**Kick-off: in-rack coolant distribution unit**

Our data-centre customers are moving to water-cooled servers and need a unit in the rack that pumps treated water through the servers' cold plates and passes the heat to building water. The two liquids must never mix. We expect to build 500 a year.

**Duty**
- Remove 70 kW, with the coolant warming by 12 K at most and 0.6 bar left to drive it through the rack.
- Supply coolant within 10 K of the building water's temperature, but above the room's dew point. The building gives up to 110 l/min at up to 3.5 bar.
- Keep full cooling while one pump, one filter or one power supply is changed. The cold plates need 50 µm filtration.
- The whole loop holds 30 litres and warms from 20 to 50 °C. It must not vent in doing so.
- Catch and report leaks, and lead them off. There are servers underneath.

**Fit**
- 19 inch rack to EIA-310, 4U: face 482.6 mm wide and at most 177.8 mm high, 450 mm between posts, hole lines 465.1 mm apart. Rear posts stand 700 to 800 mm behind the front ones.
- At most 1,100 mm long over everything that sticks out.
- Site hoses end in DN40 dry-break couplings. The matching halves have G1 1/2 female threads. Wrong connection must be impossible.
- Our service hose has an M26 x 1.5 male end with a centre pin.
- Customers stock CRPS power supplies (73.5 x 40 x 185 mm, 230 V, C14 inlet). Draw 1.2 kW at most.

**Handling**
- Target 45 kg dry with its mountings, so that two people can lift it.
- Servicing is from the front. Hoses and cords have 500 mm of slack.
- Allow 200 N from a hanging hose, and 200 N from a technician's pull.

**Cost and making**
Works cost is to stay under €7,000. We are a sheet-metal and turning shop. There is no money for moulds or casting patterns, and only two of our welders are qualified on stainless.

# The design

## What 70 kW asks of the pipes

I size for 80 kW to keep a margin. At a 12 K rise that takes 80,000 / (4,186 x 12) = 1.6 kg/s, or about 95 l/min. At 70 kW the same flow warms by 10.6 K.

A 37 mm bore has 1,075 mm² and carries this at 1.47 m/s. I keep that bore through valves, unions and ports.

The pumps add 1.5 bar to a tank held at 0.7 bar or less, so the delivery side is sized for 2.2 bar. Against closed couplings they give more; the maker's figure for that is still needed to check the sizing. The building side is sized for 4.1 bar.

## Changing a pump while the rack runs

Each of two pumps is rated for the whole 95 l/min. Each sits in its own leg: ball valve, pump, filter pot, check valve. When a pump stops, its check valve shuts by itself. The technician then shuts one ball valve, and the leg is isolated for a pump or filter change.

| Choice | Taken | Alternative | Why it loses |
|---|---|---|---|
| Pump legs | across the unit, 402 mm from tank to header in a 408 mm inside width | lengthwise | two 82 mm valves beside the 297 mm exchanger need 461 mm; ahead of it, the same 402 mm laid lengthwise needs about 70 mm more than the 333 mm that the crosswise legs take there, and adds mass |
| Filters | one per leg | one common | opening it stops the rack |
| Leg outlet | check valve | second hand valve | coolant runs back through a failed pump until someone comes |
| Bore | 37 mm | 30 mm | 2.2 m/s and nearly three times the friction loss |
| Expansion | 2 l diaphragm vessel | air above the tank's baffle | that air is 0.8 l at most; 0.31 l of growth from 0.2 bar takes it to about 1.0 bar, past the relief valve |
| Running gear | ball-bearing rollers | sliding channels | 70 kg at a friction of 0.2 needs a 137 N push |

## Air, expansion and the tank

Warm coolant enters the tank at 54 mm height and leaves to the pumps at 72 mm. A baffle at 104 mm keeps the stream out of the air space, where the fill inlet, level switch and relief valve sit.

Thirty litres grow by 0.31 l from 20 to 50 °C. The vessel, charged to 0.15 bar, takes 2 x (1.15/1.2 - 1.15/1.7 x 323/293) = 0.43 l between a 0.2 bar fill and the 0.7 bar relief setting, even if its gas warms to 50 °C as well. With a 0.25 bar charge and a 0.3 bar fill, only 0.30 l would be left then.

## One ball valve, used three times

The two pump valves and the building-water control valve share body, ball, seats and stem. A 58 mm ball turns between PTFE seats, each pressed by an O-ring. Two valves have levers. The third has an 8 N m modulating actuator, which throttles building water to hold the coolant above dew point. At 8 N m the stem's weakest section, the 7 mm tang in the ball's slot, sees less than 8,000 / (0.238 x 12 x 7²) = 57 MPa; 316 yields in shear at about 118 MPa. Seat friction, estimated at 2 N m, is still to be tested.

The suction tail of each pump slides back into its valve, so the pump lifts straight out between its unions.

## Seventy kilograms pulled out of a rack

The unit and its rails come to 62 kg dry; I allow 70 kg with coolant. Eight 32 mm rollers run in two folded rails. The unit comes out 450 mm, which brings the 429 mm front cover clear of the rack. Four screws then open the pump bay.

At full travel two roller pairs stay in the rails, 332 mm apart. With the centre of mass at mid-length, 65 mm ahead of the front pair, that pair carries 687 x (1 + 65/332) = 821 N, or about 410 N a roller. The rollers are rated at 1 kN.

Spring leaves stop the unit at 450 mm and are pressed to release it. Sliders on the rails suit rear posts 650 to 890 mm behind the front ones.

## Water below, electronics above

The base and its welded end walls form a basin. Its outlet starts 7.5 mm above the floor, which gives about 2.5 l before deductions for the pieces standing in it. Two sensing strips stop the pumps. The control board stands on 20 mm standoffs, with a splash wall between it and the pumps.

Two 1,600 W supplies share a 48 V bus; either carries the 980 W load. They pull out to the rear while the unit runs.

## Where stainless is worth paying for

The cost limit decides the split: 316 for most of the water circuits and the small parts fixed to them, and plated mild steel for the dry chassis. The base alone weighs about 7.4 kg, and in 316 it would cost several times as much.

With no moulds or patterns, every mechanical piece we make is cut, folded, turned, milled, coiled or die-cut. Most bosses have a neck that drops into its hole, so the two stainless welders need little jigging. Whether they can manage 250 units a year each has yet to be worked out from the seam times.

| Pieces | Material | Process | What it asks of the shape |
|---|---|---|---|
| Base, walls, lid, cage, straps | DC01, zinc | laser, brake | bend radius of one thickness, holes clear of bends |
| Rails, runners, sliders, post plates | S355, zinc | laser, brake or flat; some tapped | 3 mm or more under tapped threads |
| Bezel, its inserts, ears | DC01, powder coat | laser, brake; inserts welded first | room for the coat in every fit |
| Tank, header | 316 | sawn box section, milled; laser-cut ends; TIG | seals fitted after welding |
| Valve parts, ports, bosses, pots | 316 | turned from bar, some milled; glands and levers laser cut | thread reliefs, lead-ins for O-rings |
| Fill couplings | brass C360 | turned, nut knurled | assembly from the back |
| Seats, check poppets | PTFE | turned | walls thick enough to hold size |
| Stop leaves | spring steel 301 | laser, brake | large bend radius |
| Flat seals, pads | EPDM, foam | steel-rule die | plain outlines |
| Check and coupling springs | stainless 304 | coiled | closed ends |
| Power and control boards | FR4 | etched, populated, soldered | wide tracks for the pump current |

**Bought:** pumps, brazed exchanger, vessel, dry-break halves, actuator, sensors, filter elements, hoses, rollers, folding handles, supplies, touchscreen, fan and fasteners. The building couplings have two keys and the coolant ones three. Within each pair, one is a plug and the other a socket.

## Order of assembly

1. Weld tank, header and chassis; press in nuts and studs.
2. Fill the valves with seats, balls and stems. On the bench, join tank, header, exchanger and control valve.
3. Lower this set onto the floor studs, drop in the pumps, then fit levers, straps and vessel.
4. Push in the rear ports and fit their couplings; plug the fill and drain hoses and pressure test.
5. Fit actuator, supply cage, fan and control board.
6. Fit the populated front, then lid, cover, ears, runners and rollers.
7. Mount the rails, slide the unit in, drive four ear screws and insert the supplies.

## Check against the brief

The model below still lacks the trays, stop valves, larger basin outlet, higher vent edge and hinged catches asked for here; release waits for all of them, and for the buyer's answers on the lift and rear access.

| Target | Verdict |
|---|---|
| Liquids never mix | kept apart by the exchanger's brazed plates; to be tested for leaks |
| 70 kW within 12 K | 10.6 K by calculation; one-pump flow to be tested |
| 0.6 bar left for the rack | estimated 0.7 bar; to be tested |
| Within 10 K of building water | estimated 8 K at 80 kW; to be tested |
| Above dew point | to be tested; the unit has no humidity sensor, so the room's dew point must come over the network |
| Building supply, 110 l/min and 3.5 bar | sized for 95 l/min and 4.1 bar; pressure to be tested |
| Pump, filter or supply changed in service | provided for by separate legs and supplies; to be tested. Coolant from an opened leg would wet a strip, stop both pumps and shut off the building water, so the key switch sets the strips to report only until the basin is mopped dry. Someone must stay at the unit meanwhile, to turn the key back if a hose bursts |
| 50 µm filtration | met, 50 µm elements |
| 30 l loop without venting | to be tested; 0.43 l of room for 0.31 l with the vessel's gas at 50 °C, if the loop is filled to 0.2 bar |
| Leaks caught, reported, led off | **missed**; a burst hose would overrun the basin, and drips from the couplings outside the end walls miss it. Put trays to the rack's drain under these, with strips that report, let the basin's strips also shut stop valves in the building supply and return, size the basin's outlet for the rest, and raise the lower edge of the front vent, which is only 2 mm above the outlet's; to be tested. Still to be worked out are trays with outlets that fit the 14 mm under the lowest rear coupling, a place for the stop valves, and the flow that the basin's outlet must take |
| EIA-310, 4U | met, 482.6 x 177 mm; rails 449 mm over their outsides, which leaves only 0.5 mm a side; the wider sliders sit between the front and rear posts |
| Posts 700 to 800 mm | met, 650 to 890 mm |
| 1,100 mm overall | met, 993 mm from the service nuts, slid forward, to the ends of the rear couplings |
| Site hoses, no wrong connection | met by keys and by plug and socket, provided that the site hoses' halves carry the matching keys |
| Service hose M26 x 1.5 | thread met; opening by the hose's pin to be tested |
| CRPS supplies, 1.2 kW | met, 980 W |
| 45 kg dry | **missed, 62 kg with rails**; no cheap change saves 17 kg, so it must be mounted and swapped on a lift for 70 kg or more. Can every site provide one? |
| Front servicing, 500 mm slack | **missed for the power supplies**, which come out to the rear; pumps and filters are reached from the front at 450 mm travel. There is no room for supplies ahead of the pump legs: will the buyer accept rear access? |
| 200 N hose load | 200 x 187 / 2,890 = 13 MPa in the port, with the load at the end of the site's half; 316 yields at about 205 MPa. Rear wall and screws to be tested |
| 200 N pull | **missed**; about 690 MPa by calculation at one stop leaf's screw hole. If the leaves break, 70 kg rolls out. Twice the thickness would take eight times the push to release, so hinged catches, sized for a hard pull onto the stop and only held out by a light spring, must replace them. Their pivots, springs and release have to be worked out to fold into the 7 mm between side wall and rail plate |
| €7,000 | not costed; plated chassis, shared valve and processes without moulds serve it, but bought units, material and hours must be priced before release |

Two complete stainless legs add to the mass. Four folding handles help to guide the unit, but a swap needs a lift. The exchanger, the control valve and the two circuit boards have no standby.

design.py (build123d, millimetres) builds the pieces and their assembly, and ends with product, the parts list, where each made piece names the folder of its shop programs. Its other words: bodies: what moves as one, the first standing still; joins: how the copies of a body hold; joints: a tree, each at 0 in the pose drawn; stops: copies that meet at the end of a range; springs: their two ends; cables: drawn only; order: each copy with the way it comes from, and how far; show: about six seconds of the product at work; stands: false if it is held, hung or bolted down; mounted: what a wall, door or bench holds; limbs: a latch, tab or flap that bends as part of its piece; yearly: how many are made in a year; spec: the ratings, loads, sizes and flows of such a product; tools: tool points with their payload; unit: two parts of one bought reducer or screw; tolerances: datums, sizes and fits that matter, by piece. Part 1 of 3:

FILE: design.py
"""In-rack coolant distribution unit, 4U, 80 kW."""
from math import sqrt

from build123d import *


RIGHT, LEFT, BACK, FORE, UP, DOWN = (1, 0, 0), (-1, 0, 0), (0, 1, 0), (0, -1, 0), (0, 0, 1), (0, 0, -1)
SIDES = (-1, 1)
CUT = Mode.SUBTRACT

# Chassis
FACE_W, HEIGHT = 482.6, 177  # EIA-310, 4U
WIDTH, DEPTH = 411, 830
SHEET, REAR_T = 1.5, 2.5
MID, WALL_X = HEIGHT / 2, WIDTH / 2
M4_CLEAR, M5_CLEAR, CLINCH_HOLE, M5_CLINCH_HOLE, STUD_HOLE, STANDOFF_HOLE = 4.8, 6, 5.4, 6.4, 5, 7.1
LID_PLAY, LID_SKIRT, WALL_LIP = 0.1, 18, 12
LID_SCREWS = [(y, 166) for y in (115, 395, 475, 765)]
LID_SEAM, RIB_SIZE = 430, (396, 30)  # the cover ahead of the seam lifts off with the unit on its rails
SIDE_VENTS, SIDE_HOLES = (116, 91), [(116, z) for z in (138, 148)]
GROMMET, GROMMET_HOLE = (22, 17), 8

# Ears and rails
EAR_T, EAR_LEG, EAR_TAB = 2.5, 36, 130
EAR_X, EAR_SCREW_Z, EAR_OVAL_Z = 228, (MID - 50.8, MID + 50.8), 166  # screws set on the heights of EIA-310
EAR_FIXINGS = [(24, z) for z in (46, 94, 142)]
RACK_X, RACK_Z, POST_Z, PILOT_Z = 465.1 / 2, (66.3, 110.7, 155.2), (21.8, 66.3), 82.2  # EIA-310 hole pattern
ROLLER_D, ROLLER_Z, ROLLER_Y, ROLLER_NOTCH = 32, 47, (70, 330, 480, DEPTH - 18), 28
PLATE_T, RAIL_T, RAIL_PLAY = 6, 3, 0.8
RAIL_Z, RAIL_H = ROLLER_Z + RAIL_PLAY / 2, ROLLER_D + RAIL_PLAY + 2 * RAIL_T
RAIL_X, RAIL_Y, RAIL_L, RAIL_LIP = 224.5, EAR_T + PLATE_T, DEPTH - 10, 15.5
POSTS, SLIDER_L, SLIDER_SLOT = 737, 150, 110  # the sliders suit rack posts 650 to 890 apart
SLIDER_Y, RAIL_HOLES = RAIL_Y + POSTS - PLATE_T - SLIDER_L / 2, range(565, DEPTH, 50)
RUNNER_T, RUNNER_H, RUNNER_Y, RUNNER_L, RUNNER_LIP = 2.5, 29, 40, DEPTH - 48, 15
RUNNER_SCREWS = [(y, ROLLER_Z) for y in (100, 650)]
PULL_OUT, PLATE_X = 450, (212.5, 240)
LEAF_T, LEAF_ROOT, LEAF_TAB, LEAF_RISE = 1.2, 80, 28, 13
LEAF_Y, LEAF_Z, LEAF_HOLES = RAIL_Y + PULL_OUT, 80, (95, 115)
LEAF_SCREWS = [(LEAF_Y + y, LEAF_Z) for y in LEAF_HOLES]
HANDLE_Y, HANDLE_Z, HANDLE_T, HANDLE_HOLES = (210, 670), 151, 3, [(-30, -5), (30, -5)]
BAIL_D, BAIL_SIZE, BAIL_OUT = 8, (110, 54), 7.2
HANDLE_SCREWS = [(y + u, HANDLE_Z + v) for y in HANDLE_Y for u, v in HANDLE_HOLES]

# Front; places are (x, height)
BEZEL_W, BEZEL_D = 416, 17.5
SCREEN, SCREEN_SIZE, GLASS_SIZE = (-107.5, 117), (165, 92), (141, 71)
DATA, LOCK, INSET_SIZE = (15, 142), (15, MID), (52, 42)
USB_X, HDMI_X, SOCKET_SIZE = -16.5, 9, (9, 20)
CUP_D, LOCK_THREAD, LOCK_FLATS = 10.5, 19, 16  # double-D shank
GRILLE, GRILLE_SIZE = (-74, 33.5), (233, 52)
SLOT_SIZE, SLOT_PITCH, SLOT_COUNT = (30.3, 3.7), (33.3, 6.4), (7, 8)
LAMPS, LAMP_HOLE = [(58.5, 13.5), (71, 13.5)], 4
BUTTON, BUTTON_D, BUTTON_HOLE = (-224.5, 15), 25, 16
COUPLINGS = [(153, MID + 38), (153, MID - 38)]
BUSHES = [(s * 197, z) for s in SIDES for z in (70, 130)]
SCREEN_STUDS = [(s * 88, z) for s in SIDES for z in (-32, 32)]
SOCKET_STUDS = [(-4, s * 17) for s in SIDES]
VENT, VENT_SIZE, VENT_T = (-62, 34), (228, 46), 1
MESH, MESH_PITCH = 4.8, 6.2
VENT_SCREWS = [(s * 127, 0) for s in SIDES]

# Fill and drain couplings; z runs outward from the bezel's face
COLLAR_D, COLLAR_T, KNURL_D, KNURL_END, NOSE_D, NOSE_END, NOSE_BORE = 32.5, 3, 31, 19, 14, 20, 8
NECK_D, HEAD_D, HEAD_Z, NUT_LIP, SEAL_T = 21, 24, (13, 16), 3, 2
NUT_THREAD, BULKHEAD_THREAD, COUPLING_BACK = 26, 18, -26
POPPET_SEAT, POPPET_RING, POPPET_FLANGE, POPPET_FLATS, POPPET_LIFT, POPPET_SLOT = 6, 5.5, 4, 8, 7, (3, 3)

# Pipework
G_BIG, G_BIG_PITCH, G_BIG_CORE, G_BIG_L = 47.8, 2.309, 45, 14  # ISO 228 G1 1/2
G_HALF, G_HALF_PITCH, G_HALF_CORE, G_HALF_L = 20.96, 1.814, 19.1, 10  # ISO 228 G1/2
G_SMALL, G_SMALL_PITCH, G_SMALL_CORE, G_SMALL_L = 13.16, 1.337, 11.8, 8  # ISO 228 G1/4
G_UNION, G_UNION_L = 59.61, 10  # ISO 228 G2
UNION_D, UNION_FLANGE, UNION_GASKET, UNION_GAP, UNION_L = 55.5, 4, 3, 2.5, 19
PIPE_D, PIPE_BORE = 42, 37  # 95 l/min runs at 1.47 m/s
SPIGOT_D, SPIGOT_L, HOSE_D = 40, 22, 50
BARB_HEX, BARB_L, SMALL_HOSE = 4, 14, (13, 7.6)
BOSS_H, BOSS_NECK, SPIGOT_H, SMALL_BOSS_H, SMALL_BOSS_NECK, VESSEL_NECK, WELD_PLAY = 11, 53, 6, 7, 17, 26, 0.2
TAIL_D, TAIL_RING, TAIL_FLOAT, DOG_D = 48, 45, 3.5, 3.5
LOW_Z, HIGH_Z, LEG_Z, LEG_Y = 48, 122, 72, (164, 269)
BOX_T, BOX_R, BOX_Y, FOOT_L, FOOT_HOLE, FOOT_T = 3, 4.5, (115, 400), 30, 20, 2.5
TANK_X, TANK_Z, TANK_SIZE, RETURN_Z, BAFFLE_Z, BAFFLE_T = 165, 13, (70, 140), 54, 104, 2
LEVEL, VESSEL, CROSSOVER, DRAIN = (131, 124), (375, 65.5), (sum(LEG_Y) / 2, 27), (130, 18)  # (y, height)
RETURN_PROBE, RELIEF, BASIN_DRAIN = (175, LEG_Z), (180, 136), (120, 12)  # (x, height)
VESSEL_D, VESSEL_L, RELIEF_L, OUTLET_THREAD, OUTLET_L = 120, 220, 35, 12, 12
HEADER_X, HEADER_Z, HEADER_SIZE, HEADER_PROBE_Y = -162, SHEET + FOOT_T, (80, 40), 326
POT_D, POT_FOOT, POT_H, POT_TAP_Z, POT_TAP_TURN = 76, 70, 112, 82, -33
CAP_D, CAP_THREAD, CAP_L, CAP_T, CAP_FLATS, CAP_HEX, RING_ROOM = 81, 72, 10, 4, 30, 6, 1.6
STAND_COLLAR, STAND_H, STAND_FLATS, FILTER_BORE, FILTER_RING, FILTER_RING_Z = 2, 8, 46, 44.7, 41.5, 14
GUIDE_D, GUIDE_L, CHECK_D, CHECK_DISC, CHECK_FLOOR, CHECK_BUTTON, CHECK_SQUEEZE, CHECK_LIFT = 16, 4, 44, 7, 4, 14, 0.3, 9.5
COLD_X, EXCHANGER_Y, EXCHANGER_RIM, NOZZLE_L, SUPPLY_TAP_Z = 70, (445, 590), 32.5, 20, 136
EXCHANGER_X = (HEADER_X + COLD_X) / 2
STRAP_X, STRAP_T = [EXCHANGER_X + s * 60 for s in SIDES], 2
BEARER_SIZE, BEARER_T, BEARER_H = (390, 96), 2, 10
BEARER_Y, DECK_Z = sum(EXCHANGER_Y) / 2, SHEET + BEARER_H
PAD_W, PAD_T = 70, 6
PUMP_L, PUMP_SOCKET, PUMP_PLUG_L = 130, (44, 0, 80), 24
PORT_NECK, PORT_L, FLANGE_T, FLANGE_HOLES = 4, 24, 2.5, [(u * 22, v * 22) for u in SIDES for v in SIDES]
PORTS = [(COLD_X, LOW_Z), (HEADER_X, LOW_Z), (COLD_X, HIGH_Z), (TANK_X, RETURN_Z)]  # facility in, out; supply, return
QUICK_SEAT, QUICK_LIFT, QUICK_DISC, QUICK_STEM = 50, 12, 4, 8
SPLASH_AT, SPLASH_SIZE = (-25, 119), (190, 16, 115)

# Ball valve, DN40 full bore; z is the flow, y the stem
BALL_D, BALL_L, BALL_SLOT, SLOT_FLOOR = 58, 44, 7.2, 25
VALVE_D, VALVE_SHOULDER, VALVE_NECK, VALVE_THREAD, VALVE_CORE = 82, 34, 46, 60, 58.5
SEAT_Z, SEAT_SQUEEZE, SEAT_FLOAT, SEAT_RING = 25.5, 0.03, 0.15, 53
INSERT_L, INSERT_D, INSERT_COLLAR, INSERT_FLATS, INSERT_FLOOR = 10, 68, 9, 63, -7
BODY_RING, BODY_RECESS, BODY_LEAD = 58, (60.4, 2.2), 0.5  # an O-ring in the insert's thread relief seals the ball chamber
VALVE_END, STUB_L, ACTUATOR_TILT = SEAT_Z + INSERT_L, 24, 50
PAD_Y, PAD_PCD, PAD_TAP, PAD_DRILL = 37.5, 36, 7, 8.5  # ISO 5211 F03
GLAND_HOLES, ACTUATOR_HOLES = ([(s * PAD_PCD / sqrt(8), way * s * PAD_PCD / sqrt(8)) for s in SIDES] for way in SIDES)
PAD_HOLES = GLAND_HOLES + ACTUATOR_HOLES
STEM_BORE, STEM_RECESS, STEM_LEAD, STEM_RING, STEM_RING_Y = 14, (19, 2), 0.7, 11.5, 32.5
STEM_D, STEM_THREAD, STEM_FLATS, STEM_TIP, STEM_TOP = STEM_BORE - 0.08, 12, 9, SLOT_FLOOR + 0.4, 60  # ISO 5211 F03 flat head
GLAND_T, SPACER_T, ACTUATOR_FOOT, LEVER_Y, LEVER_T, LEVER_L, LEVER_CRANK = 3, 6, 5.5, 41, 3, 78, 10

# Power and control
PSU_W, PSU_H, PSU_L, CARD_Z, BAY_PLAY = 73.5, 40, 185, 9, 0.7  # CRPS
EDGE_SOCKET_H, BOARD_T = 15, 1.6
CAGE_X, CAGE_H, CAGE_W = -77, 165, PSU_W + BAY_PLAY
CAGE_L = PSU_L + EDGE_SOCKET_H - REAR_T
CAGE_Y = DEPTH - REAR_T - CAGE_L / 2
SHELF_Z = [24 + i * (PSU_H + BAY_PLAY + SHEET) for i in range(3)]
BAY_Z = [z + SHEET for z in SHELF_Z[:2]]
TAB_L, TAB_PITCH, CAGE_SCREW, CAGE_STUD, CAGE_SCREW_Z = 20, 110, 10, 13, (30, 92, 154)
KEY_TAB, KEY_PLAY = (10, 16), 0.5
LATCH_L, LATCH_Y, LATCH_Z, LATCH_PLAY, INLET_SIZE = 45, -11, 20, 0.8, (28, 21)
POWER_BOARD, POWER_BOARD_Z = (110, 140), CAGE_SCREW_Z[1]
POWER_HOLES = [(s * (CAGE_W / 2 + CAGE_SCREW), z - POWER_BOARD_Z) for s in SIDES for z in CAGE_SCREW_Z]
AIR_SLOT, AIR_SLOTS = (52, 20), [(0, z + 28 - POWER_BOARD_Z) for z in BAY_Z]
TERMINALS, STATUS_PLUG = [(x, 62) for x in (-25, 0, 25)], (25, 36)
CONTROL_BOARD, CONTROL_AT = (164, 84), (-40, 64, 20)
CONTROL_HOLES = [(s * 75, y) for s in SIDES for y in (-35, 35)]
PLUG_ROWS = {-34: ["button", "screen", "service", "key", "blue", "green"],
             34: ["probe 2", "leak 1", "meter 1", "power", "pump 1", "pump 2", "valve", "fan", "leak 2"]}
PLUGS = {name: ((i - (len(row) - 1) / 2) * 15, y) for y, row in PLUG_ROWS.items() for i, name in enumerate(row)}
PLUGS |= {name: (x, 18 - 12 * i) for x, column in ((72, ["meter 2", "probe 1", "level", "status"]), (55, ["pot 1", "pot 2", "supply"]))
          for i, name in enumerate(column)}
FAN, FAN_W, FAN_T, FAN_PITCH = (9, HIGH_Z), 60, 25, 50
FAN_VENT, FAN_VENT_PITCH = 5, 7.5
JACK, JACK_HOLE = (130, 150), (14.7, 16.2)  # keystone
EARTH = (8, 45)
LEAK_STRIPS = [(-5, 228), (88, 770)]
HARNESS_X, CLIP_Y = 60, (475, 565)

# Sizes that follow
TANK_FACE, HEADER_FACE, HEADER_TOP = TANK_X - TANK_SIZE[0] / 2, HEADER_X + HEADER_SIZE[0] / 2, HEADER_Z + HEADER_SIZE[1]
VALVE_X = TANK_FACE - VALVE_SHOULDER
SUCTION_X = VALVE_X - VALVE_END - INSERT_COLLAR - UNION_L
DELIVERY_X = SUCTION_X - PUMP_L - 2 * UNION_GAP
PUMP_X, SADDLE_Z = (SUCTION_X + DELIVERY_X) / 2, HEADER_X - DELIVERY_X
TAIL_END = INSERT_FLOOR + TAIL_FLOAT - INSERT_COLLAR - UNION_L
TAIL_RING_Z = TAIL_END + 2.8
EXCHANGER_TOP = HIGH_Z + EXCHANGER_RIM
POPPET_ROOM = POPPET_SEAT - COUPLING_BACK - G_SMALL_L
CHECK_SEAT = HEADER_SIZE[1] + BOSS_H - G_BIG_L
CHECK_SPRING = {"wire": 0.9, "outer": 15, "active_coils": 7, "free_length": 38, "fitted_length": CHECK_SEAT - GUIDE_L - CHECK_DISC}
FILL_SPRING = {"wire": 1, "outer": 10, "active_coils": 7, "free_length": 30, "fitted_length": POPPET_ROOM - POPPET_FLANGE}
ELBOW_R = HIGH_Z - HEADER_TOP - SPIGOT_H - SPIGOT_L
RISER_Y = EXCHANGER_Y[0] - PORT_NECK - SPIGOT_L - ELBOW_R
NOZZLE_Y = EXCHANGER_Y[1] + NOZZLE_L
CONTROL_VALVE_Y = NOZZLE_Y + UNION_GAP + STUB_L + VALVE_SHOULDER
REAR_HOSE_Y = CONTROL_VALVE_Y + VALVE_END + INSERT_COLLAR
RETURN_HOSE_Y = BOX_Y[1] + BOX_T + SPIGOT_H
REAR_HOSE, RETURN_HOSE = DEPTH - PORT_NECK - REAR_HOSE_Y, DEPTH - PORT_NECK - RETURN_HOSE_Y
FILL_BARB_Y = (-BEZEL_D - COUPLING_BACK, BOX_Y[0] - BOX_T - SMALL_BOSS_H)
FILL_HOSE = FILL_BARB_Y[1] - FILL_BARB_Y[0] - 2 * BARB_HEX
CROSS_HOSE = TANK_FACE - HEADER_FACE - 2 * (SMALL_BOSS_H + BARB_HEX)
RELIEF_HOSE = DEPTH - OUTLET_L - (BOX_Y[1] + BOX_T + SMALL_BOSS_H + RELIEF_L)
TANK_HOLES = [*[(VALVE_NECK, y, LEG_Z) for y in LEG_Y], (VESSEL_NECK, *VESSEL), (SMALL_BOSS_NECK, *LEVEL), (SMALL_BOSS_NECK, *CROSSOVER)]
HEADER_HOLES = [*[(BOSS_NECK, y) for y in LEG_Y], (SMALL_BOSS_NECK, HEADER_PROBE_Y), (SPIGOT_D, RISER_Y)]
STRAP_STUD = (EXCHANGER_Y[1] - EXCHANGER_Y[0]) / 2 + 15
FLOOR_STUDS = [  # x, y and the thickness of the foot
    *[(x, y + s * FOOT_HOLE, t) for x, t in ((TANK_X, BOX_T), (HEADER_X, FOOT_T)) for s, y in zip(SIDES, BOX_Y)],
    *[(x, BEARER_Y + s * STRAP_STUD, STRAP_T) for x in STRAP_X for s in SIDES],
    *[(CAGE_X + s * (CAGE_W / 2 + CAGE_STUD), CAGE_Y, SHEET) for s in SIDES]]
BOARD_Y = CAGE_Y - CAGE_L / 2


# Modelling helpers

def at(x, y, z, way=UP, x_dir=None):
    """The place whose z axis points along `way`."""
    return Location(Plane((x, y, z), x_dir=x_dir or (BACK if way[0] else RIGHT), z_dir=way))


def block(x, y, z, mode=Mode.ADD):
    with Locations((sum(x) / 2, sum(y) / 2, sum(z) / 2)):
        Box(*(abs(b - a) for a, b in (x, y, z)), mode=mode)


def rod(d, z0, z1, mode=Mode.ADD):
    with Locations((0, 0, (z0 + z1) / 2)):
        Cylinder(d / 2, abs(z1 - z0), mode=mode)


def slab(size, radius, z0, z1, mode=Mode.ADD):
    with BuildPart() as part:
        with BuildSketch(Plane.XY.offset(z0)):
            RectangleRounded(*size, radius)
        extrude(amount=z1 - z0)
    add(part.part, mode=mode)


def hexagon(flats, z0, z1, mode=Mode.ADD):
    with BuildPart() as part:
        with BuildSketch(Plane.XY.offset(z0)):
            RegularPolygon(flats / 2, 6, major_radius=False)
        extrude(amount=z1 - z0)
    add(part.part, mode=mode)


def double_d(d, flats, z0, z1, mode=Mode.ADD):
    with BuildPart() as part:
        with BuildSketch(Plane.XY.offset(z0)):
            Circle(d / 2)
            Rectangle(flats, d, mode=Mode.INTERSECT)
        extrude(amount=z1 - z0)
    add(part.part, mode=mode)


def holes(d, places, plane=Plane.XY):
    with Locations(plane), Locations(*places):
        Hole(d / 2, DEPTH)


def turned(*profile):
    """A solid of revolution about z from (diameter, z) corners."""
    with BuildPart() as part:
        with BuildSketch(Plane.XZ):
            Polygon(*[(d / 2, z) for d, z in profile], align=None)
        revolve(axis=Axis.Z)
    return part.part


def tube(d, bore, length):
    return turned((bore, 0), (d, 0), (d, length), (bore, length))


def spigot(z, way=1):
    """Corners of a beaded spigot for 40 mm hose, from root to tip."""
    return [(SPIGOT_D + more, z + way * along) for more, along in ((0, 0), (0, 17), (1.5, 17), (1.5, 18.5), (-1, SPIGOT_L))]


def pipe_thread(z):
    """Corners of a male G1 1/2 thread, from its tip to the relief under the shoulder at z."""
    tip, root = z - G_BIG_L, G_BIG - 3.4
    return [(root, tip), (G_BIG, tip + 1.7), (G_BIG, z - 3), (root, z - 3), (root, z)]


def ring_groove(d, root, z):
    """Corners of a groove at z for an O-ring of 2 mm cord."""
    return [(d, z - 1.3), (root, z - 1.3), (root, z + 1.3), (d, z + 1.3)]


def flange(t, span, height, wing):
    """A bend of radius t that starts on the x axis, and the wall above it."""
    with BuildPart() as part:
        with BuildSketch(Plane.YZ):
            with Locations((0, 2 * t)):
                Circle(2 * t)
                Circle(t, mode=CUT)
            Rectangle(2 * t, 2 * t, align=Align.MIN, mode=Mode.INTERSECT)
        extrude(amount=span / 2, both=True)
        block((-span / 2 - wing, span / 2 + wing), (t, 2 * t), (2 * t, height))
    return part.part


def folded(width, length, t, left=0, right=0, fore=0, back=0, shut=False):
    """A sheet on z = 0 with walls folded up, by outside sizes; shut walls meet at the corners."""
    x0, x1 = -width / 2 + 2 * t * bool(left), width / 2 - 2 * t * bool(right)
    y0, y1 = -length / 2 + 2 * t * bool(fore), length / 2 - 2 * t * bool(back)
    x, y = (x0 + x1) / 2, (y0 + y1) / 2
    with BuildPart() as part:
        block((x0, x1), (y0, y1), (0, t))
        for height, place, turn, span in ((back, (x, y1), 0, x1 - x0), (left, (x0, y), 90, y1 - y0),
                                          (fore, (x, y0), 180, x1 - x0), (right, (x1, y), 270, y1 - y0)):
            if height:
                add(Pos(*place) * Rot(Z=turn) * flange(t, span, height, t - 0.15 if shut else 0))
    return part.part

def strip(corners, t, radius, width):
    """A bent strip along x, from the (y, z) corners of its middle line."""
    with BuildPart() as part:
        with BuildSketch(Plane.YZ):
            with BuildLine():
                FilletPolyline(*corners, radius=radius + t / 2)
            trace(line_width=t)
        extrude(amount=width / 2, both=True)
    return part.part


def grown(size, by):
    return size[0] + by, size[1] + by


def around(centre, offsets):
    return [(centre[0] + u, centre[1] + v) for u, v in offsets]

# Chassis

def make_base():
    with BuildPart() as part:
        add(Pos(0, DEPTH / 2) * folded(WIDTH, DEPTH, SHEET, left=HEIGHT - 2 * SHEET, right=HEIGHT - 2 * SHEET))
        holes(CLINCH_HOLE, LID_SCREWS + EAR_FIXINGS + RUNNER_SCREWS + LEAF_SCREWS + HANDLE_SCREWS, Plane.YZ)
        holes(M5_CLINCH_HOLE, [(y, ROLLER_Z) for y in ROLLER_Y], Plane.YZ)
        holes(STUD_HOLE, [(x, y) for x, y, _ in FLOOR_STUDS])
        holes(STANDOFF_HOLE, around(CONTROL_AT, CONTROL_HOLES))
        with BuildSketch(Plane.YZ):
            with Locations(SIDE_VENTS), GridLocations(0, 4.8, 1, 12):
                Rectangle(5, 3)
            with Locations(*SIDE_HOLES):
                Circle(3 / 2)
            with Locations(GROMMET):
                Circle(GROMMET_HOLE / 2)
        extrude(amount=-WIDTH, mode=CUT)
    return part.part


def end_wall(t):
    """A wall in (x, height) that fills the base's section, with a lip for the lid toward -z."""
    width, top = WIDTH - 2 * SHEET, HEIGHT - SHEET
    with BuildPart() as part:
        add(Pos(0, (top + SHEET) / 2) * Rot(Y=180) * folded(width, top - SHEET, t, back=WALL_LIP + 2 * (t - SHEET)))
        fillet(part.edges().filter_by(Axis.Z).group_by(Axis.Y)[0], SHEET)
    return part.part


def make_front_wall():  # the touchscreen comes out backward through its window
    with BuildPart() as part:
        add(end_wall(SHEET))
        with BuildSketch():
            with Locations(VENT):
                RectangleRounded(*VENT_SIZE, 2)
            with Locations((-53, SCREEN[1])):
                RectangleRounded(276, SCREEN_SIZE[1] + 2, 2)
            with Locations(*around(SCREEN, SCREEN_STUDS[:2])):
                RectangleRounded(11, 14, 1)
        extrude(amount=-SHEET, mode=CUT)
        holes(BULKHEAD_THREAD + 6, COUPLINGS)
        holes(M4_CLEAR, BUSHES)
        holes(CLINCH_HOLE, around(VENT, VENT_SCREWS))
    return part.part


def make_rear_wall():
    grid = [Vector(i + j / 2, j * sqrt(3) / 2) * FAN_VENT_PITCH for i in range(-4, 5) for j in range(-4, 5)]
    vents = [(p.X, p.Y) for p in grid if p.length < (FAN_W - FAN_VENT) / 2]
    with BuildPart() as part:
        add(Pos(Z=REAR_T) * end_wall(REAR_T))
        with BuildSketch():
            with Locations((CAGE_X, SHELF_Z[1] + SHEET / 2)):
                Rectangle(*grown((CAGE_W, SHELF_Z[2] + SHEET - SHELF_Z[0]), 1.6))
            with Locations(JACK):
                Rectangle(*JACK_HOLE)
        extrude(amount=REAR_T, mode=CUT)
        holes(FAN_VENT, around(FAN, vents))
        holes(PIPE_D + 3, PORTS)
        holes(OUTLET_THREAD + 0.4, [RELIEF, BASIN_DRAIN])
        holes(CLINCH_HOLE, PORT_SCREWS)
        holes(M4_CLEAR, CAGE_SCREWS)
        holes(5.2, FAN_SCREWS)
        holes(STUD_HOLE, [EARTH])
    return part.part


def lid(front, rear):
    with BuildPart() as part:
        add(at(0, (front + rear) / 2, HEIGHT, DOWN) * folded(WIDTH + 2 * (SHEET + LID_PLAY), rear - front, SHEET, left=LID_SKIRT, right=LID_SKIRT))
        holes(M4_CLEAR, LID_SCREWS, Plane.YZ)
    return part.part


def make_cover():
    return lid(0, LID_SEAM - 1)


def make_lid():
    return lid(LID_SEAM, DEPTH - SHEET + WALL_LIP)


def make_lid_rib():  # carries both edges at the seam
    return folded(*RIB_SIZE, SHEET, fore=WALL_LIP, back=WALL_LIP)


def make_bearer():  # stiffens the floor under the exchanger
    return folded(*BEARER_SIZE, BEARER_T, fore=BEARER_H, back=BEARER_H)


def make_splash_wall():  # shields the control board from the pump bay
    return folded(*SPLASH_SIZE[:2], SHEET, fore=SPLASH_SIZE[2])


def ear(side):
    with BuildPart() as part:
        bend_x = WALL_X + 2 * EAR_T
        block((side * bend_x, side * FACE_W / 2), (0, HEIGHT), (-EAR_T, 0))
        fillet(part.edges().filter_by(Axis.Z).group_by(lambda e: abs(e.center().X))[-1], 3)
        add(Pos(side * bend_x, MID) * Rot(Z=side * 90) * Rot(Y=180) * flange(EAR_T, EAR_TAB, EAR_LEG, 0))
        with BuildSketch():
            with Locations((side * EAR_X, EAR_OVAL_Z)):
                Circle(17.5 / 2)
                Rectangle(20, 14, mode=Mode.INTERSECT)
            with Locations(*[(side * (EAR_X + RACK_X) / 2, z) for z in EAR_SCREW_Z]):
                SlotCenterToCenter(RACK_X - EAR_X, 6.8)  # from the rail's screw out to the hole line of EIA-310
        extrude(amount=-EAR_T, mode=CUT)
        holes(M4_CLEAR, [(z, -y) for y, z in EAR_FIXINGS], Plane.YZ)
    return part.part


def make_left_ear():
    with BuildPart() as part:
        add(ear(-1))
        holes(BUTTON_HOLE, [BUTTON])
    return part.part


def make_right_ear():
    return ear(1)


def make_rail():
    with BuildPart() as part:
        add(folded(RAIL_L, RAIL_H, RAIL_T, fore=RAIL_LIP, back=RAIL_LIP))
        holes(5, [(y - RAIL_Y - RAIL_L / 2, 0) for y in RAIL_HOLES])
    return part.part


def make_rail_slider():  # embraces the rail, and sets the post plate to the rack's depth
    with BuildPart() as part:
        add(folded(SLIDER_L, RAIL_H + RAIL_PLAY + 2 * RAIL_T, RAIL_T, fore=RAIL_LIP, back=RAIL_LIP))
        with BuildSketch():
            SlotCenterToCenter(SLIDER_SLOT, 5.5)
        extrude(amount=RAIL_T, mode=CUT)
    return part.part


def make_rail_plate():  # bolts to the front post and takes the ear screws; its tongues stop the leaf
    with BuildPart() as part:
        block(PLATE_X, (24, 174), (-PLATE_T / 2, PLATE_T / 2))
        fillet(part.edges().filter_by(Axis.Z), 2)
        for z, gap in ((RAIL_Z, RAIL_H - 2 * RAIL_T), (LEAF_Z, 10)):  # flush with the rail's track; for the leaf's tab
            block((0, RAIL_X - RAIL_T), (z - gap / 2, z + gap / 2), (-PLATE_T, PLATE_T), CUT)
        block((0, RAIL_X - 4), (HANDLE_Z - BAIL_SIZE[1] - 6, HANDLE_Z + 8), (-PLATE_T, PLATE_T), CUT)  # for the handles
        holes(5, [(RACK_X, PILOT_Z), *[(EAR_X, z) for z in EAR_SCREW_Z]])
        holes(6, [(RACK_X, z) for z in RACK_Z])
    return part.part


def make_post_plate():  # bolts to the rear post
    half = (RAIL_H + RAIL_PLAY) / 2
    with BuildPart() as part:
        block(PLATE_X, (13, 91), (-PLATE_T / 2, PLATE_T / 2))
        fillet(part.edges().filter_by(Axis.Z), 2)
        block((0, RAIL_X + RAIL_PLAY / 2), (RAIL_Z - half, RAIL_Z + half), (-PLATE_T, PLATE_T), CUT)
        holes(5, [(RACK_X, PILOT_Z)])
        holes(6, [(RACK_X, z) for z in POST_Z])
    return part.part


def make_runner():  # carries the rollers; its lips, tapered at the rear, guide the unit sideways
    middle = RUNNER_Y + RUNNER_L / 2
    nose = ROLLER_Y[-1] - ROLLER_NOTCH / 2 - middle
    with BuildPart() as part:
        add(folded(RUNNER_L, RUNNER_H, RUNNER_T, fore=RUNNER_LIP, back=RUNNER_LIP))
        with Locations(*[(y - middle, s * RUNNER_H / 2) for y in ROLLER_Y for s in SIDES]):
            Box(ROLLER_NOTCH, 5 * RUNNER_T, 2 * RUNNER_LIP, mode=CUT)
        with BuildSketch(Plane.XZ):
            Polygon((nose, RUNNER_LIP - 3), (nose, RUNNER_LIP), (nose - 20, RUNNER_LIP), align=None)
        extrude(amount=RUNNER_H, both=True, mode=CUT)
        holes(M4_CLEAR, [(y - middle, 0) for y, _ in RUNNER_SCREWS])
        holes(M5_CLEAR, [(y - middle, 0) for y in ROLLER_Y])
    return part.part


def make_stop_leaf():  # a strut whose shoulders meet the rail plate; pressing the tab frees it
    end = LEAF_HOLES[1] + 10
    side = [(3.5, -LEAF_TAB - 1), (3.5, 0), (11.5, 0), (11.5, end)]
    with BuildPart() as part:
        add(strip([(-LEAF_TAB, LEAF_RISE + LEAF_T / 2), (LEAF_ROOT, LEAF_T / 2), (end, LEAF_T / 2)], LEAF_T, 5, 30))
        with BuildSketch():
            Polygon(*side, *[(-x, y) for x, y in side[::-1]], align=None)
        extrude(amount=2 * LEAF_RISE, mode=Mode.INTERSECT)
        fillet(part.edges().filter_by(lambda e: e.length < 2 and e.center().Y < 1 - LEAF_TAB), 2)
        holes(M4_CLEAR, [(0, y) for y in LEAF_HOLES])
    return part.part


# Front

def make_bezel():
    with BuildPart() as part:
        add(Pos(0, MID) * Rot(Y=180) * folded(BEZEL_W, HEIGHT, SHEET, *[BEZEL_D - 0.3] * 4, shut=True))
        with BuildSketch():
            for place, size in ((SCREEN, SCREEN_SIZE), (DATA, INSET_SIZE), (LOCK, INSET_SIZE), (GRILLE, GRILLE_SIZE)):
                with Locations(place):
                    RectangleRounded(*size, 2)
        extrude(amount=-SHEET, mode=CUT)
        holes(LAMP_HOLE, LAMPS)
        holes(BULKHEAD_THREAD + 0.4, COUPLINGS)
    return part.part


def make_grille():
    with BuildPart() as part:
        with BuildSketch():
            RectangleRounded(*grown(GRILLE_SIZE, 7), 2)
            with GridLocations(*SLOT_PITCH, *SLOT_COUNT):
                Rectangle(*SLOT_SIZE, mode=CUT)
        extrude(amount=-SHEET)
    return part.part


def make_vent_screen():
    with BuildPart() as part:
        slab((VENT_SIZE[0] + 40, VENT_SIZE[1] + 17), 2, 0, VENT_T)
        holes(M4_CLEAR, VENT_SCREWS)
        with GridLocations(MESH_PITCH, MESH_PITCH, 36, 7):
            Box(MESH, MESH, 2 * VENT_T, mode=CUT)
    return part.part


def socket_mouths(play):
    w, h = grown(SOCKET_SIZE, play)
    with BuildSketch() as mouths:
        with Locations((HDMI_X, 0)):
            Rectangle(w, h)
        chamfer(mouths.vertices().group_by(Axis.X)[-1], 3.5)
        with Locations((USB_X, 0)):
            RectangleRounded(w, h, 1.5)
    return mouths.sketch


def make_socket_plate():
    with BuildPart() as part:
        with BuildSketch():
            RectangleRounded(INSET_SIZE[0] + 5, INSET_SIZE[1] + 10, 2)
            add(socket_mouths(1), mode=CUT)
        extrude(amount=-SHEET)
    return part.part


def make_lock_cup():
    with BuildPart() as part:
        add(folded(*grown(INSET_SIZE, 2 * SHEET), SHEET, *[CUP_D] * 4, shut=True))
        double_d(LOCK_THREAD + 0.4, LOCK_FLATS + 0.4, 0, SHEET, CUT)
    return part.part


# Fill and drain couplings

def make_coupling_body():
    back, thread_end, relief = COUPLING_BACK, COUPLING_BACK + G_SMALL_L + 3, BULKHEAD_THREAD - 1.6
    return turned((G_SMALL, back), (relief, back), (BULKHEAD_THREAD, back + 0.8), (BULKHEAD_THREAD, COLLAR_T - 1.5),
                  (relief, COLLAR_T - 1.5), (relief, COLLAR_T), (NECK_D, COLLAR_T), (NECK_D, HEAD_Z[0]),
                  (HEAD_D, HEAD_Z[0]), (HEAD_D, HEAD_Z[1]), (NOSE_D, HEAD_Z[1]), (NOSE_D, NOSE_END - 0.6),
                  (NOSE_D - 1.2, NOSE_END), (NOSE_BORE + 2, NOSE_END), (NOSE_BORE, NOSE_END - 1), (NOSE_BORE, POPPET_SEAT + 1.2),
                  (NOSE_BORE + 1, POPPET_SEAT), (G_SMALL_CORE, POPPET_SEAT), (G_SMALL_CORE, thread_end), (G_SMALL, thread_end))


def make_coupling_collar():
    bore = BULKHEAD_THREAD + 0.2
    return turned((bore, 0), (COLLAR_D, 0), (COLLAR_D, COLLAR_T - 0.6), (COLLAR_D - 1.2, COLLAR_T), (bore, COLLAR_T))


def make_coupling_nut():  # the diamond knurl is rolled on the lathe and drawn plain
    bore, lip, core = NECK_D + 0.2, COLLAR_T + NUT_LIP, NUT_THREAD - 1.6
    return turned((bore, COLLAR_T), (KNURL_D - 2, COLLAR_T), (KNURL_D, COLLAR_T + 1), (KNURL_D, KNURL_END - 1),
                  (KNURL_D - 2, KNURL_END), (NUT_THREAD, KNURL_END), (NUT_THREAD, KNURL_END - 8),
                  (core, KNURL_END - 8), (core, lip), (bore, lip))


def make_coupling_seal():
    return tube(HEAD_D, NOSE_D - 0.8, SEAL_T)


def make_coupling_poppet():  # liquid passes its flats and the slot in its end
    nose, guide, end = NOSE_BORE - 0.15, G_SMALL_CORE - 0.2, POPPET_LIFT - POPPET_ROOM
    with BuildPart() as part:
        add(turned((0, end), (7, end), (7, -POPPET_FLANGE), (guide, -POPPET_FLANGE), (guide, 0), (nose, 0),
                   (nose, 2), (POPPET_RING, 2), (POPPET_RING, 4), (nose, 4), (nose, 4.9), (nose - 0.6, 5.2), (0, 5.2)))
        Box(20, POPPET_FLATS, 40, mode=Mode.INTERSECT)
        with Locations((0, 0, end)):
            Box(POPPET_SLOT[0], 20, 2 * POPPET_SLOT[1], mode=CUT)
    return part.part


# Valves

STEM = Rot(X=-90)


def make_valve_body():  # its neck is welded in before the seats are fitted
    start, thread_end, floor = -VALVE_SHOULDER, SEAT_Z - 1, PAD_Y - STEM_RECESS[1]
    neck, bore, step = VALVE_NECK - WELD_PLAY, BODY_RECESS[0], VALVE_END - BODY_RECESS[1]
    with BuildPart() as part:
        add(turned((PIPE_BORE, start - BOX_T), (neck, start - BOX_T), (neck, start), (60, start), (VALVE_D, start + 14),
                   (VALVE_D, VALVE_END - 15), (INSERT_D, VALVE_END), (bore + 2 * BODY_LEAD, VALVE_END), (bore, VALVE_END - BODY_LEAD),
                   (bore, step), (VALVE_THREAD, step), (VALVE_THREAD, thread_end),
                   (VALVE_CORE, thread_end), (VALVE_CORE, -SEAT_Z), (PIPE_BORE, -SEAT_Z)))
        with Locations(STEM):
            rod(2 * VALVE_D, PAD_Y, VALVE_D, CUT)
            add(turned((0, 0), (STEM_BORE, 0), (STEM_BORE, floor - STEM_LEAD), (STEM_BORE + 2 * STEM_LEAD, floor),
                       (STEM_RECESS[0], floor), (STEM_RECESS[0], PAD_Y), (0, PAD_Y)), mode=CUT)
            with Locations(*PAD_HOLES):
                rod(5, PAD_Y - PAD_TAP, PAD_Y, CUT)
                rod(4.2, PAD_Y - PAD_DRILL, PAD_Y, CUT)
    return part.part


def make_ball():
    with BuildPart() as part:
        Sphere(BALL_D / 2)
        Box(2 * BALL_D, 2 * BALL_D, BALL_L, mode=Mode.INTERSECT)
        Hole(PIPE_BORE / 2)
        block((-BALL_D, BALL_D), (SLOT_FLOOR, BALL_D), (-BALL_SLOT / 2, BALL_SLOT / 2), CUT)
    return part.part


def make_seat():  # a 45 degree cone that the O-ring behind it presses on the ball
    apex, d, face = (BALL_D / 2 - SEAT_SQUEEZE) * sqrt(2), VALVE_CORE - 0.2, 18.5
    step, back = SEAT_Z - RING_ROOM, SEAT_Z - SEAT_FLOAT
    return turned((2 * (apex - face), face), (d, face), (d, step), (SEAT_RING, step), (SEAT_RING, back),
                  (PIPE_BORE, back), (PIPE_BORE, apex - PIPE_BORE / 2))


def stem_blank():
    d, collar = STEM_D, STEM_RECESS[0] - 1
    low, high = PAD_Y - STEM_RECESS[1] + 0.1, PAD_Y - 0.1
    return turned((0, STEM_TIP), (d - 1, STEM_TIP), (d, STEM_TIP + 0.5), (d, STEM_RING_Y - 1), (STEM_RING, STEM_RING_Y - 1),
                  (STEM_RING, STEM_RING_Y + 1), (d, STEM_RING_Y + 1), (d, low), (collar, low), (collar, high), (d, high), (d, LEVER_Y),
                  (STEM_THREAD, LEVER_Y), (STEM_THREAD, STEM_TOP - 0.8), (STEM_THREAD - 1.6, STEM_TOP), (0, STEM_TOP))


def make_stem():
    d = STEM_BORE
    with BuildPart() as part:
        add(stem_blank())
        for s in SIDES:
            block((-d, d), (s * (BALL_SLOT - 0.2) / 2, s * d), (STEM_TIP, BALL_D / 2 + 0.5), CUT)
            block((s * STEM_FLATS / 2, s * d), (-d, d), (LEVER_Y, STEM_TOP), CUT)
    return part.part


def make_gland():
    with BuildPart() as part:
        slab((40, 40), 5, 0, GLAND_T)
        holes(STEM_BORE + 0.5, [(0, 0)])
        holes(5.5, PAD_HOLES)
    return part.part


def make_actuator_spacer():  # clears the gland's own screws, which keep the stem in while the actuator is off
    with BuildPart() as part:
        slab((46, 46), 5, 0, SPACER_T)
        holes(STEM_BORE + 2, [(0, 0)])
        holes(10, GLAND_HOLES)
        holes(M5_CLEAR, ACTUATOR_HOLES)
    return part.part

def make_lever():  # cranked over the vessel; its edges meet the gland's screw heads at open and shut
    width, mid = PAD_PCD / sqrt(2) - 8.5, LEVER_T / 2
    with BuildPart() as part:
        add(strip([(-LEVER_L, mid + LEVER_CRANK), (-44, mid + LEVER_CRANK), (-24, mid), (9.5, mid)], LEVER_T, LEVER_T, width))
        ends = part.edges().filter_by(Axis.Z).group_by(Axis.Y)
        fillet(ends[0] + ends[-1], 7)
        double_d(STEM_THREAD + 0.2, STEM_FLATS + 0.2, 0, LEVER_T, CUT)
    return part.part

def valve_insert(*corners):
    """Screws into a valve body against the seat; the corners run on from its collar."""
    root = BODY_RING
    with BuildPart() as part:
        add(turned((PIPE_BORE, -INSERT_L), (root, -INSERT_L), (VALVE_THREAD, 1 - INSERT_L), (VALVE_THREAD, -2), (root, -2), (root, 0),
                   (INSERT_D, 0), (INSERT_D, INSERT_COLLAR), *corners))
        Box(2 * INSERT_D, INSERT_FLATS, 2 * INSERT_D, mode=Mode.INTERSECT)
    return part.part


def make_hose_tail():
    return valve_insert(*spigot(INSERT_COLLAR), (PIPE_BORE, INSERT_COLLAR + SPIGOT_L))


def make_tail_socket():  # two dog screws keep the sliding tail in it
    bore = TAIL_D + 0.2
    with BuildPart() as part:
        add(valve_insert((bore + 1, INSERT_COLLAR), (bore, INSERT_COLLAR - 1), (bore, INSERT_FLOOR), (PIPE_BORE, INSERT_FLOOR)))
        holes(5, [(0, INSERT_COLLAR / 2)], Plane.XZ)
    return part.part


def union_end(d):
    """Corners of the flange that a union nut pulls on; its face is z = 0."""
    return [(d, -UNION_FLANGE), (UNION_D, -UNION_FLANGE), (UNION_D, 0), (PIPE_BORE, 0)]


def make_union_tail():  # slides into its socket to free the pump
    dog = -UNION_L - INSERT_COLLAR / 2
    near, far = dog - DOG_D / 2 - 0.25, dog + DOG_D / 2 + TAIL_FLOAT + 0.25
    return turned((PIPE_BORE, TAIL_END), (TAIL_D - 1, TAIL_END), (TAIL_D, TAIL_END + 0.5), *ring_groove(TAIL_D, TAIL_RING, TAIL_RING_Z),
                  (TAIL_D, near), (PIPE_D, near), (PIPE_D, far), (TAIL_D, far), *union_end(TAIL_D))


def make_valve_stub():  # its union lets the control valve be turned to any angle
    return turned((PIPE_BORE, BOX_T - STUB_L), (VALVE_NECK, BOX_T - STUB_L), (VALVE_NECK, -STUB_L), (50, -STUB_L), *union_end(50))


def make_check_guide():
    tip = CHECK_SEAT - CHECK_LIFT - CHECK_FLOOR - 0.5
    return turned((0, -1.5), (20, -1.5), (20, 0), (GUIDE_D - 0.1, 0), (GUIDE_D - 0.1, GUIDE_L), (7.7, GUIDE_L),
                  (7.7, tip - 1), (5.7, tip), (0, tip))


def make_check_poppet():  # z = 0 is the seat; the seal is stretched over its button
    length, face = CHECK_SEAT - GUIDE_L - CHECK_LIFT, SEAL_T - CHECK_SQUEEZE
    with BuildPart() as part:
        add(turned((0, -2.5), (CHECK_BUTTON + 2, -2.5), (CHECK_BUTTON + 4, -1.5), (CHECK_BUTTON + 4, -CHECK_SQUEEZE),
                   (CHECK_BUTTON, -CHECK_SQUEEZE), (CHECK_BUTTON, face), (CHECK_D, face), (CHECK_D, CHECK_DISC - 1), (CHECK_D - 2, CHECK_DISC),
                   (12, CHECK_DISC), (12, length), (8, length), (8, CHECK_FLOOR), (0, CHECK_FLOOR)))
        holes(2, [(0, CHECK_DISC + 3)], Plane.XZ)  # vents the guide bore
    return part.part


def make_check_seal():
    return tube(CHECK_D - 1, CHECK_BUTTON - 0.6, SEAL_T)


def make_standpipe():  # its lower end is the check valve's seat, and the filter plugs on its top
    d, top = FILTER_BORE - 0.2, FILTER_RING_Z + 5
    with BuildPart() as part:
        add(turned((PIPE_BORE, -G_BIG_L), *pipe_thread(0), (54, 0), (54, STAND_COLLAR), (d, STAND_COLLAR),
                   *ring_groove(d, FILTER_RING, FILTER_RING_Z), (d, top - 1), (d - 2, top), (PIPE_BORE, top)))
        hexagon(STAND_FLATS, STAND_COLLAR, STAND_H)
        Hole(PIPE_BORE / 2)
    return part.part


# Tank, header and ports

def box_tube(size, z):
    """Box section along y, with its underside at z."""
    with BuildPart() as part:
        with Locations(at(0, 0, z + size[1] / 2, BACK)):
            slab(size, BOX_R, *BOX_Y)
            slab(grown(size, -2 * BOX_T), BOX_R - BOX_T, *BOX_Y, CUT)
    return part.part


def tank_end():
    """An end plate in (x, height), with a foot toward +z."""
    tall = TANK_Z + TANK_SIZE[1] - SHEET
    with BuildPart() as part:
        add(Pos(0, SHEET + tall / 2) * folded(TANK_SIZE[0], tall, BOX_T, fore=FOOT_L))
        fillet(part.edges().filter_by(Axis.Z).group_by(Axis.Y)[-1], BOX_R)
        with BuildSketch(Plane.XZ), Locations((0, FOOT_HOLE)):
            SlotCenterToCenter(3, M5_CLEAR)  # takes up the length of the pump legs
        extrude(amount=TANK_Z, both=True, mode=CUT)
    return part.part


def make_tank():
    with BuildPart() as part:
        add(box_tube(TANK_SIZE, TANK_Z))
        for d, y, z in TANK_HOLES:
            with Locations(at(0, y, z, LEFT)):
                rod(d, 0, TANK_SIZE[0], CUT)
    return part.part


def make_baffle():  # keeps the air under the vent out of the stream from the return to the pumps
    with BuildPart() as part:
        slab(grown((TANK_SIZE[0] - 2 * BOX_T, BOX_Y[1] - BOX_Y[0]), -WELD_PLAY), 1, 0, BAFFLE_T)
        with GridLocations(0, 120, 1, 3):
            Hole(4)
    return part.part


def make_tank_front():
    with BuildPart() as part:
        add(tank_end())
        holes(SMALL_BOSS_NECK, [(x - TANK_X, z) for x, z in (COUPLINGS[0], RETURN_PROBE)])
    return part.part


def make_tank_rear():
    with BuildPart() as part:
        add(tank_end())
        holes(SPIGOT_D, [(0, RETURN_Z)])
        holes(SMALL_BOSS_NECK, [(TANK_X - RELIEF[0], RELIEF[1])])
    return part.part


def make_header():  # gathers the filtered streams under both pots; it is the loop's lowest point
    with BuildPart() as part:
        add(box_tube(HEADER_SIZE, HEADER_Z))
        for d, y in HEADER_HOLES:
            with Locations((0, y)):
                rod(d, HEADER_TOP - BOX_T, HEADER_TOP, CUT)
        with Locations(*[(0, y) for y in LEG_Y]):
            rod(GUIDE_D, HEADER_Z, HEADER_Z + BOX_T, CUT)
        with Locations(*[at(0, y, z, RIGHT) for y, z in (CROSSOVER, DRAIN)]):
            rod(SMALL_BOSS_NECK, 0, HEADER_SIZE[0], CUT)
    return part.part


def make_header_end():
    with BuildPart() as part:
        slab(HEADER_SIZE, BOX_R, 0, BOX_T)
    return part.part


def make_header_foot():  # fits either way round
    with BuildPart() as part:
        with BuildSketch(), Locations((0, 5)):
            RectangleRounded(HEADER_SIZE[0] - 10, 2 * (FOOT_L - 5), 3)
            with GridLocations(0, 2 * (FOOT_HOLE - 5), 1, 2):
                SlotCenterToCenter(3, M5_CLEAR, mode=CUT)
        extrude(amount=FOOT_T)
    return part.part


def boss(d, height, neck, length, thread):
    neck -= WELD_PLAY
    return turned((thread, height - length), (neck, height - length), (neck, 0), (d, 0), (d, height - 0.5), (d - 1, height), (thread, height))


def make_pipe_boss():
    return boss(56, BOSS_H, BOSS_NECK, G_BIG_L, G_BIG)


def make_small_boss():
    return boss(21, SMALL_BOSS_H, SMALL_BOSS_NECK, SMALL_BOSS_H + BOX_T, G_SMALL)


def make_vessel_boss():
    return boss(30, SMALL_BOSS_H, VESSEL_NECK, G_HALF_L, G_HALF)


def make_return_spigot():  # a second one is the header's outlet
    neck = SPIGOT_D - WELD_PLAY
    return turned((PIPE_BORE, -BOX_T), (neck, -BOX_T), (neck, 0), (PIPE_D, 0), (PIPE_D, SPIGOT_H), *spigot(SPIGOT_H),
                  (PIPE_BORE, SPIGOT_H + SPIGOT_L))


def pot_blank():
    bore, thread_end, gland = CAP_THREAD - 1.6, POT_H - CAP_L - 2, POT_H - RING_ROOM
    return turned((POT_FOOT - 6, 0), (POT_FOOT, 0), (POT_D, 6), (POT_D, POT_H - 18), (CAP_D, POT_H - 14), (CAP_D, POT_H),
                  (CAP_THREAD + 5, POT_H), (CAP_THREAD + 5, gland), (CAP_THREAD, gland), (CAP_THREAD, thread_end), (bore, thread_end),
                  (bore, 6), (POT_FOOT - 6, 1))


def make_filter_pot():  # one in each pump leg, between ball valve and check valve: it is opened while the other leg runs
    with BuildPart() as part:
        add(pot_blank())
        for d, place in ((PIPE_BORE, at(0, 0, LEG_Z - HEADER_TOP, RIGHT)), (SMALL_BOSS_NECK, POT_TAP * Pos(Z=-POT_D / 2))):
            with Locations(place):
                rod(d, 0, POT_D, CUT)
    return part.part


def inlet_blank():
    start = SADDLE_Z + 31
    return turned((PIPE_BORE, start), (PIPE_D, start), (PIPE_D, -2 * UNION_FLANGE - 3), (TAIL_D, -2 * UNION_FLANGE), *union_end(TAIL_D))


def make_pot_inlet():
    with BuildPart() as part:
        add(inlet_blank())
        holes(POT_D, [(0, SADDLE_Z)], Plane.XZ)
    return part.part


def make_filter_cap():
    root = CAP_THREAD - 2
    with BuildPart() as part:
        add(turned((0, -1), (root - 8, -1), (root - 8, -CAP_L), (root, -CAP_L), (CAP_THREAD, 1 - CAP_L), (CAP_THREAD, -2), (root, -2), (root, 0),
                   (CAP_D, 0), (CAP_D, CAP_T - 1), (CAP_D - 2, CAP_T), (0, CAP_T)))
        hexagon(CAP_FLATS, CAP_T, CAP_T + CAP_HEX)
        Hole(G_SMALL / 2)
    return part.part


def make_port():  # ISO 228 G1 1/2, for a dry-break coupling
    return turned((PIPE_BORE, -PORT_NECK - SPIGOT_L), *spigot(-PORT_NECK, -1)[::-1], (PIPE_D, -PORT_NECK), (PIPE_D, PORT_L - G_BIG_L),
                  (G_BIG, PORT_L - G_BIG_L), (G_BIG, PORT_L - 1.7), (G_BIG - 3.4, PORT_L), (PIPE_BORE, PORT_L))


def make_port_flange():
    with BuildPart() as part:
        slab((60, 60), 7, 0, FLANGE_T)
        holes(PIPE_D + WELD_PLAY, [(0, 0)])
        holes(M4_CLEAR, FLANGE_HOLES)
    return part.part


def make_strap():
    half, top, foot = (EXCHANGER_Y[1] - EXCHANGER_Y[0] + STRAP_T) / 2 + 1.5, EXCHANGER_TOP + STRAP_T / 2, SHEET + STRAP_T / 2
    side = [(half, top), (half, foot), (STRAP_STUD + 7.5, foot)]
    with BuildPart() as part:
        add(strip([(-y, z) for y, z in side[::-1]] + side, STRAP_T, STRAP_T, 30))
        holes(M5_CLEAR, [(0, s * STRAP_STUD) for s in SIDES])
    return part.part


def make_pad():  # the straps squeeze it by a third
    with BuildPart() as part:
        slab((PAD_W, PAD_W), 5, 0, PAD_T)
    return part.part


# Supply cage and boards

def make_cage_side():  # in (length, height); turned round for the left side, which so has no latch seat
    with BuildPart() as part:
        add(Pos(0, SHEET + CAGE_H / 2) * folded(CAGE_L, CAGE_H, SHEET, left=17, right=17, fore=21))
        with BuildSketch():
            with Locations(*[(s * TAB_PITCH / 2, z + SHEET / 2) for s in SIDES for z in SHELF_Z]):
                Rectangle(TAB_L + 0.2, SHEET + 0.2)
            with Locations(*[(DEPTH + LATCH_Y + LATCH_PLAY - CAGE_Y - 4, z + LATCH_Z) for z in BAY_Z]):
                Rectangle(8, 10)
        extrude(amount=SHEET, mode=CUT)
        holes(CLINCH_HOLE, [(z, CAGE_SCREW) for z in CAGE_SCREW_Z], Plane.YZ)
        with BuildSketch(Plane.XZ), Locations((0, CAGE_STUD)):
            SlotCenterToCenter(2 * REAR_T + 1, M5_CLEAR)
        extrude(amount=4 * SHEET, both=True, mode=CUT)
    return part.part
